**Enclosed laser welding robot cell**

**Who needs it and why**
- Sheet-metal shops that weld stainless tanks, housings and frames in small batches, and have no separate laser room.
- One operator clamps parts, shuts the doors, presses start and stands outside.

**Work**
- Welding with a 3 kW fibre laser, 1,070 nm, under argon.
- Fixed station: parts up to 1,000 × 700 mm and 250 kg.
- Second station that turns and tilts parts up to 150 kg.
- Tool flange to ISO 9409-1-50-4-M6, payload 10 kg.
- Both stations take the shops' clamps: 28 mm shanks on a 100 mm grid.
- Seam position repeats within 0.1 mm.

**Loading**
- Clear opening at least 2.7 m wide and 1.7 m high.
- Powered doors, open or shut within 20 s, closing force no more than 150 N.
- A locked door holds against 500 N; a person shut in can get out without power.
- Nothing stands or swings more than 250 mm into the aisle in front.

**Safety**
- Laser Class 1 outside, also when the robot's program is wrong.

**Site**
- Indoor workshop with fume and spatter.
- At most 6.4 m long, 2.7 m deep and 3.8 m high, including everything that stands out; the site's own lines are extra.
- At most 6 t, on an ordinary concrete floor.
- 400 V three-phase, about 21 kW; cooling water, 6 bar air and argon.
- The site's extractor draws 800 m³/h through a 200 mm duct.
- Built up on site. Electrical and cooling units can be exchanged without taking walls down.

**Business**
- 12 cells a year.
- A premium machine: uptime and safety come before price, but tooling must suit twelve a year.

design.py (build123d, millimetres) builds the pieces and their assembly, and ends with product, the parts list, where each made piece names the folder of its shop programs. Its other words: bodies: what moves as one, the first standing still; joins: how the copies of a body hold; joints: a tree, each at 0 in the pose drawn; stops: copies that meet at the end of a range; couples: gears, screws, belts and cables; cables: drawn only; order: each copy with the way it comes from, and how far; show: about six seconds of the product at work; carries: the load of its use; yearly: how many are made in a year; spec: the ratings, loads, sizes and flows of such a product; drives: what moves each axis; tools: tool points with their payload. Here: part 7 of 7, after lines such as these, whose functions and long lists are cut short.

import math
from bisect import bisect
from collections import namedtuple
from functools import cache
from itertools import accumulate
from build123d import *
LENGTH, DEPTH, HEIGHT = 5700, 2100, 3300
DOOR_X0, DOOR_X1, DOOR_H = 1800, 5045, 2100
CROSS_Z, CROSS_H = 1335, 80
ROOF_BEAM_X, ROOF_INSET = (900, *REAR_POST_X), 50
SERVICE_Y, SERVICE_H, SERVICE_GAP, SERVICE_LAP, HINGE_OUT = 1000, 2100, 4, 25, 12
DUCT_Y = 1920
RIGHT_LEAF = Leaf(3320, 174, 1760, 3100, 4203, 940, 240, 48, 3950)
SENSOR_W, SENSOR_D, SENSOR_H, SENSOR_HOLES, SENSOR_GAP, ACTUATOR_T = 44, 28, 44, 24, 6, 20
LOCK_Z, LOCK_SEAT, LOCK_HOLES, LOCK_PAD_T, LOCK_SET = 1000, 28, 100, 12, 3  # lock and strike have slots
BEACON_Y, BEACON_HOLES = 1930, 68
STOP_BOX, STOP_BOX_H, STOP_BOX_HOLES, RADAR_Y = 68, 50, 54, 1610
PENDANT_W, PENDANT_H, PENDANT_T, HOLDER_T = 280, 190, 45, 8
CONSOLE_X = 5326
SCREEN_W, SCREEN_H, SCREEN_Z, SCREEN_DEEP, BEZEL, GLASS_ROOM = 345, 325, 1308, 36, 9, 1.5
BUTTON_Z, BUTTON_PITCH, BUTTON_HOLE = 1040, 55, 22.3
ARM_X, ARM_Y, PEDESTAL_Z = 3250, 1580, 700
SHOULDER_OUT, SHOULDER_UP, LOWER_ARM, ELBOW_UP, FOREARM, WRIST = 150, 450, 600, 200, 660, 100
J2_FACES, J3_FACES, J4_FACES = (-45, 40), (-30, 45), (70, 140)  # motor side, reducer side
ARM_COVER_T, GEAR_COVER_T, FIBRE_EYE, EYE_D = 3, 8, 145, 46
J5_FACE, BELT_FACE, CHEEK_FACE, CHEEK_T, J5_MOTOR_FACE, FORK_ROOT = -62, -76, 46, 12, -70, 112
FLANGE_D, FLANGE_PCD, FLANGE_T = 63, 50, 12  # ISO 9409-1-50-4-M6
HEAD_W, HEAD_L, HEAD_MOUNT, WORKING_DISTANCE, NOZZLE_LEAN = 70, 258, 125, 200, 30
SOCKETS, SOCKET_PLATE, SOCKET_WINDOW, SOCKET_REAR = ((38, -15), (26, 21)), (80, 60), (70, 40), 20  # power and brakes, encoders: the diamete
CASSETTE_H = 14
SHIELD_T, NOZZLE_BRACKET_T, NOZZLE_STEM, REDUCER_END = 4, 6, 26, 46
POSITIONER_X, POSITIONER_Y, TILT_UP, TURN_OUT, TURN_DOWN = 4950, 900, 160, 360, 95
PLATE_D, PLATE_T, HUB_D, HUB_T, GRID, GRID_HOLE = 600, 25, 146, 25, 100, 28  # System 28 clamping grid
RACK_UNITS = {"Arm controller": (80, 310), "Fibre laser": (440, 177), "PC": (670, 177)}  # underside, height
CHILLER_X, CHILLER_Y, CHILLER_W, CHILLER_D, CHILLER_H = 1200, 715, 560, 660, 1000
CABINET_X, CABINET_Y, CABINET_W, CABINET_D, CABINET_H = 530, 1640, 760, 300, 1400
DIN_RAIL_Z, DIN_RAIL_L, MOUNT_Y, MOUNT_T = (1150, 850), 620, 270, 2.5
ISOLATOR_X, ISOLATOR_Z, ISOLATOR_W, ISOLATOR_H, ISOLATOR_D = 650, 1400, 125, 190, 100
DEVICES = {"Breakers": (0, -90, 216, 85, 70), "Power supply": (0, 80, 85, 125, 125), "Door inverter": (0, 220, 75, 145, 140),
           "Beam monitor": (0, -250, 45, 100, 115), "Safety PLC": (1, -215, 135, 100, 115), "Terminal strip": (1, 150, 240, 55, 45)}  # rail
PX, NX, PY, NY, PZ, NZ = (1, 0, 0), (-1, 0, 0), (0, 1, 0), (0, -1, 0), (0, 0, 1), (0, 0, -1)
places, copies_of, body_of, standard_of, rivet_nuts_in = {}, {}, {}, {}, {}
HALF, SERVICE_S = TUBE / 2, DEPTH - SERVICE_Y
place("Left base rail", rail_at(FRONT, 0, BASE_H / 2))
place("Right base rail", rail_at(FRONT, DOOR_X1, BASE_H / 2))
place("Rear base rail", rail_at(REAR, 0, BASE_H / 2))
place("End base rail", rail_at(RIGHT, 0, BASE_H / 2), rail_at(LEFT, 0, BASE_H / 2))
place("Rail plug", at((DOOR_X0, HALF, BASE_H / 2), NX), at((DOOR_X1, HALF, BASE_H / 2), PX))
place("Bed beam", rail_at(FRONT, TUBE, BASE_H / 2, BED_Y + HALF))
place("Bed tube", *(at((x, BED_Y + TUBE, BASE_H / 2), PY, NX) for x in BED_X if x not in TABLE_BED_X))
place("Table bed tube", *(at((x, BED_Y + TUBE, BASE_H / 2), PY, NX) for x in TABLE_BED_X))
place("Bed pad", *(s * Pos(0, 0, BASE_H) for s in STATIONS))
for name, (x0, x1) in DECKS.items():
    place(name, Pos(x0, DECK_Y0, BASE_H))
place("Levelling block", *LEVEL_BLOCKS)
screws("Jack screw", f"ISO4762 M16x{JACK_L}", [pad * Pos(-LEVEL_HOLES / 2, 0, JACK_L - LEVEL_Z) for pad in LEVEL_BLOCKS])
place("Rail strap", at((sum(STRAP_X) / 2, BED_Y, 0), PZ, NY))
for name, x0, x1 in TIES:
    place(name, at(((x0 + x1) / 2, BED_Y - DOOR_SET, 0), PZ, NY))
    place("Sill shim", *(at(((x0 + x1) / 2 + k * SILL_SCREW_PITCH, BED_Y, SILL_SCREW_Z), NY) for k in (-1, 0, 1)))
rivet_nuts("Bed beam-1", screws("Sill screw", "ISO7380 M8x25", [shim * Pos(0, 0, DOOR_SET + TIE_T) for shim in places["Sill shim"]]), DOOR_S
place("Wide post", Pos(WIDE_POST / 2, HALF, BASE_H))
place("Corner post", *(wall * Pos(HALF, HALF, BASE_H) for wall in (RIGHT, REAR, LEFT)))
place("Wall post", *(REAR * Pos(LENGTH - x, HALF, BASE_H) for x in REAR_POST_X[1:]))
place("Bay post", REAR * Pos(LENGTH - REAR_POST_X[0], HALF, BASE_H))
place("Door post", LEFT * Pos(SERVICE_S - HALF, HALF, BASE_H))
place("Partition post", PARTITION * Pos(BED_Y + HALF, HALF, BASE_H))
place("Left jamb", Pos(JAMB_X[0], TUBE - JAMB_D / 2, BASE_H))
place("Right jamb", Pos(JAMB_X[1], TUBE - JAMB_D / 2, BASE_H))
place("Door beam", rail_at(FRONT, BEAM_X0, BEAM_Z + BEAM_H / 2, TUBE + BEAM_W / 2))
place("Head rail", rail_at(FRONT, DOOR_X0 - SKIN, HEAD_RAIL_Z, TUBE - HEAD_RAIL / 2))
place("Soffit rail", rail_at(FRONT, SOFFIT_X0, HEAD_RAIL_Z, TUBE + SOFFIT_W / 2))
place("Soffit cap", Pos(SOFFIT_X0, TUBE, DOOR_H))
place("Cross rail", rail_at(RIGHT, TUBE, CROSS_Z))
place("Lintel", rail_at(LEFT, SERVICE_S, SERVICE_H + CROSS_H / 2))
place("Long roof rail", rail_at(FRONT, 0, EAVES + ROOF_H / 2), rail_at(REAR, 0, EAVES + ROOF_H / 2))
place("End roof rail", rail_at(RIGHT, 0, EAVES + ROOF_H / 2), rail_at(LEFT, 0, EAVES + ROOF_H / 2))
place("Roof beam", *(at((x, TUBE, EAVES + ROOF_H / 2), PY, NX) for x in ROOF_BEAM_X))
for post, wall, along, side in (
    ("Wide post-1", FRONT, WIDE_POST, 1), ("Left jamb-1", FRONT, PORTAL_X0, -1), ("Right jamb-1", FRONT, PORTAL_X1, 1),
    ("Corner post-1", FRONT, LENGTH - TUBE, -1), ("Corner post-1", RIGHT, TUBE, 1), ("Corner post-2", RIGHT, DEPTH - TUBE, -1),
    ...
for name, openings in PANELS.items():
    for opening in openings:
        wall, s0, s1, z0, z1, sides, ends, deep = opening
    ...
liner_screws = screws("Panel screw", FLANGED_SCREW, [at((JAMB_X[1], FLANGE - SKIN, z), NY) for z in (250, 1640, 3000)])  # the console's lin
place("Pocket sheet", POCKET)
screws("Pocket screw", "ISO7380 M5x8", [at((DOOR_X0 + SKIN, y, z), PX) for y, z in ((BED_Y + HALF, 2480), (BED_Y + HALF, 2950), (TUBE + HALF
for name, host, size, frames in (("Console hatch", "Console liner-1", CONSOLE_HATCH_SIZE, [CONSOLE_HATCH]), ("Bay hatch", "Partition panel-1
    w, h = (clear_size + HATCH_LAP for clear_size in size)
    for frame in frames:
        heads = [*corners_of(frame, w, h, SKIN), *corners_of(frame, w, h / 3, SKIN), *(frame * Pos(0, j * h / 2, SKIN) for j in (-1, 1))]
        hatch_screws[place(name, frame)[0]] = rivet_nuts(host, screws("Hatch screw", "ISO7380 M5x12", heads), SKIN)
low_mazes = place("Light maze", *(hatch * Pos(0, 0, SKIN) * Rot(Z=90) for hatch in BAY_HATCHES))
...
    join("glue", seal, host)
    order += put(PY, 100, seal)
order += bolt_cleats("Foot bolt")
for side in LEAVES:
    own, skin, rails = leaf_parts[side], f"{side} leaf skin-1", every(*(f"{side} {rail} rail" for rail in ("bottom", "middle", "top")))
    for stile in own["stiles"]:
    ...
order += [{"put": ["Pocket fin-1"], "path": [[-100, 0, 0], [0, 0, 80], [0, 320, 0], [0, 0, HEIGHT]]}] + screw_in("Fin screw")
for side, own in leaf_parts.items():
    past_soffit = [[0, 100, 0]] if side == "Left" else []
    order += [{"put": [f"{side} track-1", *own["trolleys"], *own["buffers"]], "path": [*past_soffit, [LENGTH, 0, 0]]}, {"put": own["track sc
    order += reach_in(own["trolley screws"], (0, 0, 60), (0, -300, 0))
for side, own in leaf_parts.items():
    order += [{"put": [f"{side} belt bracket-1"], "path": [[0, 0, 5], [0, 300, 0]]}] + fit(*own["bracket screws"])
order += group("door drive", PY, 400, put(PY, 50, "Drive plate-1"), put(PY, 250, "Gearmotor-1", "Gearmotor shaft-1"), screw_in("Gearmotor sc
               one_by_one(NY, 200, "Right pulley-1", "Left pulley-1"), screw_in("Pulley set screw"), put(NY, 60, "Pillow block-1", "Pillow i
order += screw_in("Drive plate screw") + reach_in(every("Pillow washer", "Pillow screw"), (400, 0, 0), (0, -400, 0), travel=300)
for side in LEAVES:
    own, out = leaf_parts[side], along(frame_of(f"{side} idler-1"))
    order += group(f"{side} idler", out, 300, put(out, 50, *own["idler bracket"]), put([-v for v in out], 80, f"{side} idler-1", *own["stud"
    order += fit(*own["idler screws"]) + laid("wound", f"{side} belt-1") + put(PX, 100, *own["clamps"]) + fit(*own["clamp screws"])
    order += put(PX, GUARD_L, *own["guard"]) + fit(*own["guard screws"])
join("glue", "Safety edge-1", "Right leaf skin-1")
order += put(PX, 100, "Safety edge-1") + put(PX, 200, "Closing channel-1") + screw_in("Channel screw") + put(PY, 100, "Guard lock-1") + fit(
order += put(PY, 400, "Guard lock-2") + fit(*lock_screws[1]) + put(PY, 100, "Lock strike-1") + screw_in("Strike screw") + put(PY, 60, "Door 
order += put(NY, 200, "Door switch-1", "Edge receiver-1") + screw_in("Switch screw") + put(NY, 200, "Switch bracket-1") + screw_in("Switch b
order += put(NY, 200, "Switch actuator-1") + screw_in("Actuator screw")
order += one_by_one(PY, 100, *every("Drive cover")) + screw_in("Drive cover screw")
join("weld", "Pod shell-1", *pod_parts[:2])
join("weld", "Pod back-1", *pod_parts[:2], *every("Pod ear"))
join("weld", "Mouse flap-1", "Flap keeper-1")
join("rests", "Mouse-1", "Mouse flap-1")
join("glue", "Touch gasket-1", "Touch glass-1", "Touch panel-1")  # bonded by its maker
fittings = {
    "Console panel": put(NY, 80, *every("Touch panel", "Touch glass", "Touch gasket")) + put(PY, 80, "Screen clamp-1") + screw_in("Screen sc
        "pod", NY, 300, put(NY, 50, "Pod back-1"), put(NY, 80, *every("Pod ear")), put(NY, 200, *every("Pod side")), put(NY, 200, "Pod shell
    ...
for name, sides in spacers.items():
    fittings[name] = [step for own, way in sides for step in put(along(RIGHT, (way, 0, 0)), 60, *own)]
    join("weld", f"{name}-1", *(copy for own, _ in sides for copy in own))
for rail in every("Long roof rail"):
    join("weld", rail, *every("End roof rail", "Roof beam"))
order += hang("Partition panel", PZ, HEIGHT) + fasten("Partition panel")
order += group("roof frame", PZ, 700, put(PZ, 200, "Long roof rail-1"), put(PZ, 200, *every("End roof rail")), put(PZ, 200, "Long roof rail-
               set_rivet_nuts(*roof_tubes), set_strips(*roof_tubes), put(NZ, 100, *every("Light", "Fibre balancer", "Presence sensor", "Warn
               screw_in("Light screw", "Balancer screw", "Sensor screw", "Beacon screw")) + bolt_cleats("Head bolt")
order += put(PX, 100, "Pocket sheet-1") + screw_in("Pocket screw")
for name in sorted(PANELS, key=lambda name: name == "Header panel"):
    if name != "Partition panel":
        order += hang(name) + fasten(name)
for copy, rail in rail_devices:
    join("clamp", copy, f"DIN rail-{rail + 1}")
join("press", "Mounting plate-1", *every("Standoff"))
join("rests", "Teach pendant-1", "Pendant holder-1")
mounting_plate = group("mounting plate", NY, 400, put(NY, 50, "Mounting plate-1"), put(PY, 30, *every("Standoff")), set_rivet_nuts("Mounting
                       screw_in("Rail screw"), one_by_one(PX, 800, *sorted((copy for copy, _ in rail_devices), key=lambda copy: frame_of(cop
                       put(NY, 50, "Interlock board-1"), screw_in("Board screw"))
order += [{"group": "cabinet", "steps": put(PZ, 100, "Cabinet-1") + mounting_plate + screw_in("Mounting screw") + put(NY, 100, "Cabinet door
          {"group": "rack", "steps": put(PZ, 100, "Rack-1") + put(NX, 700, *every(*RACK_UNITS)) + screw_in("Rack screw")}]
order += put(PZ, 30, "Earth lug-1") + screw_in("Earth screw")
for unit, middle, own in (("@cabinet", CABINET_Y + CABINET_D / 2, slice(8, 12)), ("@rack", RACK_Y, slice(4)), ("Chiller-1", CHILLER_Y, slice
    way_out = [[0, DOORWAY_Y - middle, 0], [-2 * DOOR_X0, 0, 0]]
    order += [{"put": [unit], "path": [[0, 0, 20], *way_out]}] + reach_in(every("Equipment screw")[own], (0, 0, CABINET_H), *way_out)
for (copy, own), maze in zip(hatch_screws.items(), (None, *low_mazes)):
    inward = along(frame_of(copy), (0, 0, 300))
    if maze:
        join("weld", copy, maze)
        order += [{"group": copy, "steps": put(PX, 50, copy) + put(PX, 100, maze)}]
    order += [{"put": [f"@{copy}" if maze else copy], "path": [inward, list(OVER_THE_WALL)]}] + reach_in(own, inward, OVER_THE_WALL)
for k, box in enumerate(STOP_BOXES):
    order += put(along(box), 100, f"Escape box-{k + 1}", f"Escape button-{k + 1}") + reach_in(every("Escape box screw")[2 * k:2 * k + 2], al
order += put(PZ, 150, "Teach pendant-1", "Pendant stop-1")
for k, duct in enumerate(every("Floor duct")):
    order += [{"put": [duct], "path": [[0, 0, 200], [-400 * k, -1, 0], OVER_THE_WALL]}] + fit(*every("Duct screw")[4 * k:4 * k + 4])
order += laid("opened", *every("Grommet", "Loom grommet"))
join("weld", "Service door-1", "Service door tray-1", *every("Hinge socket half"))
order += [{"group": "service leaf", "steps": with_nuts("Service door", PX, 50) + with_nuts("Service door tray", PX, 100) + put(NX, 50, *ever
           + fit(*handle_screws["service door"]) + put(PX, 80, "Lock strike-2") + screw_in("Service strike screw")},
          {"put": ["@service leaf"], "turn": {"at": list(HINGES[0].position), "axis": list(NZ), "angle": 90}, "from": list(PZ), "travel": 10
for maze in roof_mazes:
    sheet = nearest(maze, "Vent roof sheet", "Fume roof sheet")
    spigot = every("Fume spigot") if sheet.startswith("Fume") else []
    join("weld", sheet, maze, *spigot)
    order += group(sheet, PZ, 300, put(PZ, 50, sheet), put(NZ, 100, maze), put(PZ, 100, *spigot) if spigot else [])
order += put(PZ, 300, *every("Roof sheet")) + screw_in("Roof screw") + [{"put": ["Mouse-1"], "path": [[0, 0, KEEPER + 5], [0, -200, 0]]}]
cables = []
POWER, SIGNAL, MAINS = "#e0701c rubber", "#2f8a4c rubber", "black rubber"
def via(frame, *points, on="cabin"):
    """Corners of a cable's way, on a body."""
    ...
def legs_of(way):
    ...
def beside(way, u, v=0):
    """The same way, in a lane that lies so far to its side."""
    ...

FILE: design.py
def cable(d, finish, way, bend=None):
    """Straight legs, and at each corner an arc of four diameters' radius, or of bend."""
    legs = legs_of(way)
    through = [[way[0][0], way[0][1], legs[0]]]
    needs = [0, *((bend or 4 * d) * math.tan(math.radians(before.get_angle(after) / 2)) for before, after in zip(legs, legs[1:])), 0]
    shares = [min(1, 0.96 * leg.length / max(first + second, 1)) for leg, first, second in zip(legs, needs, needs[1:])]
    for k, ((body, corner), before, after) in enumerate(zip(way[1:], legs, legs[1:])):
        reach = needs[k + 1] * min(shares[k:k + 2])
        through += [[body, corner + leg.normalized() * side * reach, leg] for leg, side in ((before, -1), (after, 1))] if reach > 1 else [[body, corner, after]]
    through.append([way[-1][0], way[-1][1], legs[-1]])
    cables.append({"d": d, "finish": finish, "through": [[body, [round(v, 1) for v in point], [round(v, 3) for v in leg.normalized()]] for body, point, leg in through]})


def plug(axis, encoder):
    """The last leg into a motor's power or encoder plug."""
    servo = DRIVES[axis].servo
    x, z = (0.6 * servo.frame, -servo.stator - servo.brake - servo.encoder / 2) if encoder else (0.72 * servo.frame, -0.75 * servo.stator)
    return via(DRIVES[axis].motor, (x + 45, 0, z), (x, 0, z), on=DRIVES[axis].motor_on)

def device(name, x, side, *onward, k=0):
    """From a terminal on the upper (1) or lower (-1) side of a device on the rails."""
    high = DEVICES[name][3] if name in DEVICES else 85
    return via(places[name][k], (x, side * high / 2, 20), (x, side * (high / 2 + 60), 20), *onward)


def rack_rear(name, x):
    z = RACK_UNITS[name][0] + 90
    return via(RACK, (x, 790, z), (x, 600, z))


# supply and cabinet
GLANDS = [via(ISOLATOR, *((x, -ISOLATOR_H / 2 - down, 45) for down in (25, 400))) for x in (-30, 30)]
cable(22, MAINS, via(HERE, (ISOLATOR_X + 30, DEPTH + 300, 11), (ISOLATOR_X + 30, DEPTH + 45, 11)) + GLANDS[0][:1])
cable(22, MAINS, GLANDS[1] + via(HERE, (CABINET_X, DEPTH + 110, 600), (CABINET_X, DEPTH + 110, 300), (CABINET_X, 1830, 300), (200, 1830, 420), (200, 1830, 1420), (360, 1887.5, 1420))
      + device("Breakers", -80, 1)[:1])
cable(10, MAINS, device("Breakers", -40, -1) + device("Contactor", 0, 1)[::-1])
cable(10, MAINS, device("Contactor", -10, -1) + device("Contactor", 10, -1, k=1)[::-1])
cable(10, MAINS, device("Contactor", 0, 1, k=1) + device("Terminal strip", -110, 1)[::-1])
cable(10, MAINS, device("Breakers", 60, -1) + device("Terminal strip", -90, 1)[::-1])
for x, name in ((40, "Power supply"), (80, "Door inverter")):
    cable(6, MAINS, device("Breakers", x, 1) + device(name, 0, 1)[::-1])
cable(6, SIGNAL, device("Power supply", 0, -1) + device("Terminal strip", -70, 1)[::-1])
cable(9, SIGNAL, device("Safety PLC", 40, -1, (40, -160, 20)) + device("Terminal strip", -110, -1, (-110, -160, 20))[::-1])
for k in (0, 1):
    cable(4, SIGNAL, device("Safety PLC", 30 * k, 1) + device("Contactor", -14, 1, k=k)[::-1])
cable(5, SIGNAL, device("Safety PLC", 0, -1) + via(BOARD, (-130, 0, 7), (-64, 0, 7)))
cable(8, SIGNAL, device("Safety PLC", -30, 1) + device("Door inverter", -20, -1)[::-1])
cable(6, SIGNAL, device("Beam monitor", -12, -1) + device("Safety PLC", -50, 1)[::-1])
cable(7, SIGNAL, device("Beam monitor", 12, -1) + device("Terminal strip", -80, 1)[::-1])
TO_RACK = via(CABINET, (200, 220, 250)) + via(HERE, (1690, 1860, 354))
for d, finish, x, lane, name, rear_x in ((16, MAINS, -80, (0, 0), "Fibre laser", -150), (12, MAINS, -55, (20, 0), "Arm controller", -150), (8, MAINS, -35, (-18, 0), "PC", -150),
                                         (7, SIGNAL, -15, (34, 0), "Arm controller", -100), (7, SIGNAL, 0, (-30, 0), "PC", -100), (7, SIGNAL, 12, (0, 20), "Arm controller", -125)):
    cable(d, finish, device("Terminal strip", x, -1) + beside(TO_RACK, *lane) + rack_rear(name, rear_x))
cable(5, SIGNAL, via(BOARD, (64, 0, 7), (110, 0, 7)) + beside(TO_RACK, -40) + rack_rear("Fibre laser", -100))
for (first, x0), (second, x1) in ((("Arm controller", -50), ("Fibre laser", -50)), (("PC", 170), ("Fibre laser", 170)), (("PC", 200), ("Arm controller", 200))):
    cable(7, SIGNAL, rack_rear(first, x0)[::-1] + rack_rear(second, x1))
CHILLER_REAR = CHILLER_X + CHILLER_D / 2
TO_CHILLER = via(HERE, (760, 1895, 354), (1745, 1895, 354), (1745, 880, 354), (CHILLER_REAR, 880, 354))
for d, finish, x, lane in ((12, MAINS, 25, 0), (5, SIGNAL, 45, 16)):
    cable(d, finish, device("Terminal strip", x, -1) + beside(TO_CHILLER, lane))
cable(9, MAINS, via(PENDANT, (112, -PENDANT_H / 2, 30), (112, -700, 30)) + via(HERE, (1860, PENDANT_PASS[0], 600), (1860, *PENDANT_PASS), (1720, *PENDANT_PASS)) + rack_rear("Arm controller", 150))
cable(5, "#e0c81c rubber", device("Terminal strip", 110, -1) + via(MOUNT, (330, 410, 50), (330, 410, MOUNT_T + 8.5)))  # earth
cable(6, "#e0c81c rubber", device("Terminal strip", 95, -1) + via(HERE, (775, 1830, 385), (990, 1830, 385)) + via(EARTH, (0, -130, 3.5), (0, -22, 3.5)))

# cabin: these leave by the cabinet's top
UP = via(CABINET, (250, 80, 960), (250, 80, 1290), (250, 150, 1370), (250, 150, 1500))
OVERHEAD = UP + via(HERE, (780, 1790, 2600), (780, 600, 2600))
TO_BEAM = OVERHEAD + via(HERE, (1900, 600, 2600), (2000, 250, 2440))
TO_CONSOLE = TO_BEAM + via(HERE, (CONSOLE_X + 60, 250, 2440), (CONSOLE_X + 60, 250, 1750), (CONSOLE_X + 60, 25, 1750), (CONSOLE_X + 60, 25, 1620))
LIGHT_Y, LOCK_TOP, SWITCH_Y = DEPTH / 2 - 100 - 565, LOCK_Z + 70, DOOR_SWITCH.position.Y
LOCK_Y = [lock.position.Y + 20 for lock in LOCKS]
RUNS = [(8, (0, 0), TO_CONSOLE, [(CONSOLE_X + 100, 25, 1550), (CONSOLE_X + 100, 25, SCREEN_Z + SCREEN_H / 2 - 12)]),
        (5, (-10, 0), TO_BEAM, [(3400, 250, 2440), (3400, 76, 2440), (3400, 76, 2300), (3400, SWITCH_Y, 2300), (DOOR_SWITCH.position.X + SENSOR_W / 2, SWITCH_Y, 2300)]),
        (5, (-10, 10), TO_BEAM, [(4600, 250, 2450), (4600, 76, 2450), (4600, 76, 2300), (4600, SWITCH_Y, 2300), (RECEIVER.position.X + SENSOR_W / 2, SWITCH_Y, 2300)]),
        (6, (0, 10), TO_BEAM, [(5060, 250, 2440), (5060, 340, 2440), (5060, 340, 1250), (5060, LOCK_Y[0], 1150), (5060, LOCK_Y[0], LOCK_TOP)]),
        (6, (0, -10), OVERHEAD, [(400, 600, 2600), (400, 600, 1400), (120, 400, 1300), (120, LOCK_Y[1], 1250), (120, LOCK_Y[1], LOCK_TOP)]),
        (6, (10, 10), UP, [(780, 1790, 3160), (780, 1560, 3160), (ROOF_BEAM_X[0], 1560, 3160), (ROOF_BEAM_X[0], LIGHT_Y + 1130, 3160)]),
        (5, (-10, -10), UP, [(790, 1800, 3150), (ROOF_BEAM_X[0], 1720, 3150), (ROOF_BEAM_X[0], RADAR_Y + 35, 3150)]),
        *((5, (lane, -16), OVERHEAD, [(1920, 584, 2600 + lane), (1920, 1675, z), (x, 1675, z), (x, RADAR_Y + 35, z)]) for x, lane, z in zip(ROOF_BEAM_X[2:], (0, 10), (3150, 3165))),
        (5, (10, 10), TO_BEAM, [(5575, 260, 2450), (5575, 450, 2450), (5575, 450, CROSS_Z + STOP_BOX / 2)]),
        (5, (0, -20), UP, [(780, 1770, 1950), (125, SERVICE_Y + HALF, 1950), (125, SERVICE_Y + HALF, CROSS_Z + STOP_BOX / 2)]),
        *((6, (-10, lane), OVERHEAD, [(1900, 600, 2600 + lane), (1900, 320 + lane, 3160), (x, 320 + lane, 3160), (x, LIGHT_Y, 3160)]) for x, lane in zip(ROOF_BEAM_X[2:], (10, -10))),
        (5, (20, 0), UP, [(780, 1790, 1900), (1690, 650, 1900), (1690, 650, 1400), (DOOR_X0 - 44, 650, 1400)]),
        (5, (-20, 0), UP, [(780, 1790, 1762), (1690, 1250, 1762), (1860, 1250, 1762), (1825, 1222, 1650), (1825, 1222, 1545)]),
        (5, (20, 10), UP, [(800, 1810, 3160), (ROOF_BEAM_X[0], 1830, 3160), (ROOF_BEAM_X[0], BEACON_Y - 30, 3160)]),
        (5, (10, -8), OVERHEAD, [(1940, 592, 2590), (1940, 1830, 3160), (2900, 1910, 3160), (3200, 1910, 3160), (ROOF_BEAM_X[-1], 1830, 3160), (ROOF_BEAM_X[-1], BEACON_Y - 30, 3160)])]
for k, (d, lane, shared, own) in enumerate(RUNS):
    cable(d, SIGNAL, device("Terminal strip", 9 * k - 60, 1) + beside(shared, *lane) + via(HERE, *own))
cable(9, POWER, device("Door inverter", 20, -1, (20, -135, 150)) + beside(OVERHEAD, 0, 22)[1:] + via(HERE, (218, 620, 2600), (218, 620, 2095), (218, 473, 2095)))
BUTTON_BOX = (CONSOLE_X + 210, 25, 960)  # the buttons' loom is split under them
cable(10, SIGNAL, device("Terminal strip", 105, 1) + beside(TO_CONSOLE, 12, -2) + via(HERE, (BUTTON_BOX[0], 25, 1560), BUTTON_BOX, (CONSOLE_X + 137.5, 34, 960), (CONSOLE_X + 137.5, 34, BUTTON_Z - 10)), 30)
for first, second in zip(BUTTONS, BUTTONS[1:6]):
    cable(4, SIGNAL, via(first, (3, -10, -34), (3, -45, -34)) + via(second, (-3, -45, -34), (-3, -10, -34)))
cable(4, MAINS, via(KEYBOARD, (0, 0, 0), (0, 0, -35)) + via(HERE, (CONSOLE_X, -30, 862), (CONSOLE_X, 20, 862), (CONSOLE_X - 190, 20, 900), (CONSOLE_X - 190, 20, 1100), (CONSOLE_X - 80, 20, 1100),
                                                            (CONSOLE_X - 80, 20, SCREEN_Z - SCREEN_H / 2 + 12)))

# arm and positioner: from the controller through the floor ducts
DUCT = via(HERE, (1705, 1500, 150), (1705, DUCT_Y, 150), (2000, DUCT_Y, 150), (3100, DUCT_Y, 150))
for d, finish, rear_x, lane, (_, x) in zip((24, 14), (MAINS, SIGNAL), (5, -25), ((13, 0), (0, 17)), SOCKETS):
    cable(d, finish, rack_rear("Arm controller", rear_x)[::-1] + beside(DUCT, *lane) + via(HERE, (ARM_X + x, DUCT_Y, 150), (ARM_X + x, DUCT_Y, SOCKET.position.Z)) + via(SOCKET, (x, 0, 42)), 75)
TO_STAND = DUCT + via(HERE, (POSITIONER_X, DUCT_Y, 150), (POSITIONER_X, POSITIONER_Y + 300, 150), (POSITIONER_X, POSITIONER_Y + 300, 450))
for k, (d, axis, encoder, lane) in enumerate(((13, "Tilt", 0, (0, -17)), (6, "Tilt", 1, (-14, 6)), (11.5, "Turn", 0, (-14, -8)), (6, "Turn", 1, (-17, 14)))):
    loop = via(STAND, (230, 230 + 20 * k, -330), (0, 230 + 20 * k, -420)) + via(SWING, (0, 130 + 20 * k, -400), on="swing arm") if axis == "Turn" else []
    cable(d, (POWER, SIGNAL)[encoder], rack_rear("Arm controller", 40 + 20 * k)[::-1] + beside(TO_STAND, *lane) + loop + plug(axis, encoder))

# inside the arm: up the middle of J1, in and out of the lower arm on the axes of J2 and J3, so that they only twist there, and through the middle of J4
THROUGH_J1 = via(SOCKET, (0, 0, -90)) + via(ARM, (0, 0, SOCKET_AT[2])) + via(TURRET, (0, 0, 115), on="turret")
BOW = 330  # from the middle of the arm to where the leads turn into the two axes
THROUGH_ARM = (THROUGH_J1[:-1] + via(TURRET, (0, 0, 125), (15, BOW, 125), (SHOULDER[0], BOW, SHOULDER[1]), on="turret")
               + via(UPPER, (0, 0, 0), (LOWER_ARM, 0, 0), on="lower arm") + via(ELBOW, (0, BOW, 0), (30, BOW, 170), (30, 60, 170), on="elbow"))
THROUGH_J4 = THROUGH_ARM + via(ELBOW, (-110, 60, ELBOW_UP), (-110, 0, ELBOW_UP), (J4_FACES[0], 0, ELBOW_UP), on="elbow") + via(FORE, (200, 0, 0), on="forearm")


def from_socket(encoder, way):
    """The same way, beginning at the contacts of the power or the encoder socket."""
    lane = (SOCKET.inverse() * Pos(way[0][1])).position * 0.6
    return via(SOCKET, *((SOCKETS[encoder][1] + lane.X, lane.Y, -SOCKET_REAR - z) for z in (0, 22))) + way

for encoder, finish in enumerate((POWER, SIGNAL)):
    side, socket = 1 - 2 * encoder, FLAT_SOCKET_Z[encoder]
    cable(9 - 3 * encoder, finish, from_socket(encoder, beside(THROUGH_J1, 12.5, 5 * side)) + via(TURRET, (0, -95, 150 + 60 * encoder), (-215, -95, 152 + 92 * encoder), on="turret") + plug("J1", encoder))
    cable(9 - 3 * encoder, finish, from_socket(encoder, beside(THROUGH_J1, -12.5, 5 * side)) + via(TURRET, (0, -60 - 20 * encoder, 190), on="turret") + plug("J2", encoder))
    cable(7 - 2 * encoder, finish, from_socket(encoder, beside(THROUGH_ARM, 4 * side, 9)) + via(ELBOW, (-150, -30 - 60 * encoder, 60), on="elbow") + plug("J3", encoder))
    cable(5, finish, from_socket(encoder, beside(THROUGH_ARM, 4 * side, -9)) + via(ELBOW, (-25 - 60 * encoder, 75, 205), on="elbow") + plug("J4", encoder))
    cable(4.5, finish, from_socket(encoder, beside(THROUGH_J4, 3 * side, 3)) + via(FORE, *((x, J5_MOTOR_FACE - socket, z * side) for x, z in ((275, 29), (J5_MOTOR_X + 24, 29), (J5_MOTOR_X + 24, 6))), on="forearm"), 14)
    cable(4.5, finish, from_socket(encoder, beside(THROUGH_J4, 3 * side, -3)) + via(FORE, (285, 24, 24 * side), (305, 38, 14 * side), (FORE_L - 148, 38, 3 * side), on="forearm")
          + via(CASSETTE, (148, 3 * side, CASSETTE_H / 2), (57.5, 3 * side, CASSETTE_H / 2), on="forearm"), 14)
    cable(4.5, finish, via(HAND, (2.6 * side, CHEEK_FACE + CHEEK_T, 0), (2.6 * side, 36, 0), on="wrist") + via(DRIVES["J6"].motor, (FLAT_SOCKET_TOP, 0, socket - 2 * side), on="wrist"), 14)

# fibre, water and gas: from the roof balancer over the elbow to the head
DRESS = (via(HERE, (1450, 1780, 2150), (1450, 1780, 2750), (DOOR_X0, 1780, 2750)) + via(BALANCER, (0, 0, BALANCER_DROP)) + via(HERE, (3700, 1780, 2750), (3700, 1780, 2150))
         + via(GEAR_COVER, *((FIBRE_EYE, 0, z) for z in (400, 0, -230)), on="elbow") + via(HEAD, (-360, 308, -480), (0, 0, -480), on="flange"))
cable(10, "#d9a400 rubber", via(RACK, (80, 600, 530), (80, 815, 530), (80, 815, 1300)) + DRESS + via(HEAD, (0, 0, FIBRE_END), on="flange"), 200)
for side, finish in ((-1, "#1f5fbf rubber"), (1, "#b3201a rubber")):
    cable(6, finish, via(CHILLER, (40 * side - 200, CHILLER_D / 2, 900), (40 * side - 200, CHILLER_D / 2 + 60, 900), (40 * side - 200, CHILLER_D / 2 + 60, 1400))
          + beside(DRESS, 10 * side, 0) + via(HEAD, (15 * side, -90, -100), (15 * side, -90, 30), (15 * side, -50, 30), on="flange"), 190)
    cable(19, finish, via(CHILLER, (40 * side - 100, CHILLER_D / 2, 540 + 25 * side), (40 * side - 100, CHILLER_D / 2 + 150, 540 + 25 * side))
          + via(RACK, (30 * side + 10, 750, 540 + 25 * side), (30 * side + 10, 600, 540 + 25 * side)), 60)
    x = WATER_X + 11 * side  # the site's cooling water, 25 l/min
    cable(19, finish, via(HERE, (x, DEPTH + 300, 10), (x, DEPTH + 150, 10), (x, DEPTH + 150, 300), (x, 1740 + 11 * side, 300), (1660 + 11 * side, 1740 + 11 * side, 215),
                          (1660 + 11 * side, 620 - 11 * side, 215), (CHILLER_REAR, 620 - 11 * side, 215)), 60)
for side, x, end in ((-1, -70, via(HEAD, (-105, 0, -100), (-105, 0, HEAD_L - 60), on="flange") + via(NOZZLE, (0, 0, -100), (0, 0, -NOZZLE_STEM - 4), on="flange")),
                     (1, 50, via(HEAD, *((sum(JET_X) / 2, y, z) for y, z in ((-100, -100), (-100, HEAD_L + JET_H / 2), (-22, HEAD_L + JET_H / 2))), on="flange"))):
    cable(8, "#5aa9d6 rubber", via(HERE, (CABINET_X + 18 * side, DEPTH + 300, 4), (CABINET_X + 18 * side, DEPTH + 150, 4), (CABINET_X + 18 * side, DEPTH + 150, 300), (CABINET_X + 18 * side, 2010, 300),
                                   (CABINET_X + 100, 2010, 345 + 8 * side), (1660, 2010, 345 + 8 * side), (1660, 2010 + 8 * side, 1742), (1660, 1250 + 8 * side, 1742), (1880, 1250 + 8 * side, 1742))
          + via(GAS_PANEL, (x, 120, 30), (x, 45, 30)))
    cable(6, "#5aa9d6 rubber", via(GAS_PANEL, (x + 42, 0, 25), (x + 42, -130, 25), (420, -130, 120)) + via(HERE, (1920, 1780 + 10 * side, 2750)) + beside(DRESS, 0, 10 * side)[3:] + end, 190)

SEAM = ((-40.7, -3.1, -57.5, 0, -150.5, 90), (-30.9, -21.8, -34, 0, -145.9, 90), (-15.2, -12.4, -46.6, 0, -149, 90), (3.1, -9.8, -49.8, 0, -149.6, 90), (4.1, 11.6, -70.8, 0, -149.2, 90))
ABOVE_SEAM, LIFTED, AT_POSITIONER = (-40.7, 5.8, -53.6, 0, -137.7, 90), (12, 27, -58, -25, -125, 75), (63.3, -50.7, 8.3, 0, -132.4, 90)


def arm_to(angles, seconds, **more):
    return {"move": {**dict(zip(AXES, angles)), **more}, "seconds": seconds}


show = [{"move": {"right door": RIGHT_LEAF.travel}, "seconds": 1.5}, arm_to(ABOVE_SEAM, 0.5), arm_to(SEAM[0], 0.3), *({**arm_to(angles, 0.6), "steady": True} for angles in SEAM[1:]),
        arm_to(LIFTED, 0.3, Tilt=-45, Turn=-100), arm_to(AT_POSITIONER, 0.6, Tilt=0), {"move": {"Turn": 120}, "seconds": 0.7}, arm_to([0] * 6, 0.7, Turn=0)]

bodies = {"cabin": []}
for copy, body in body_of.items():
    if body != "cabin":
        bodies.setdefault(body, []).append(copy)

product = {
    "name": "Enclosed robotic laser welding cell",
    "yearly": 12,
    "pieces": pieces,
    "bodies": bodies,
    "joins": joins,
    "joints": joints,
    "stops": stops,
    "couples": couples,
    "drives": drives,
    "tools": [{"on": "Tool flange-1", "at": list(TOOL.position), "payload_kg": 10}, {"on": "Work plate-1", "at": list((HUB * Pos(0, 0, HUB_T + PLATE_T)).position), "payload_kg": 150}],
    "cables": cables,
    "order": order,
    "show": show,
    "carries": [{"on": ["Table top-1"], "newtons": 2500}],
    "spec": {"size": [LENGTH, None, None], "grams": 4650000,
             "loads": [{"on": "Guard lock-1", "newtons": 500, "way": list(NX)}],
             "volts": 400, "watts": 21000, "mates": [["Tool flange-1", f"PCD {FLANGE_PCD}"]],
             "flows": [{"of": "argon", "bar": 2, "in": list((NOZZLE * Pos(0, 0, 2 - REDUCER_END)).position), "out": list((NOZZLE * Pos(0, 0, 70)).position), "bore": 3}]},
}
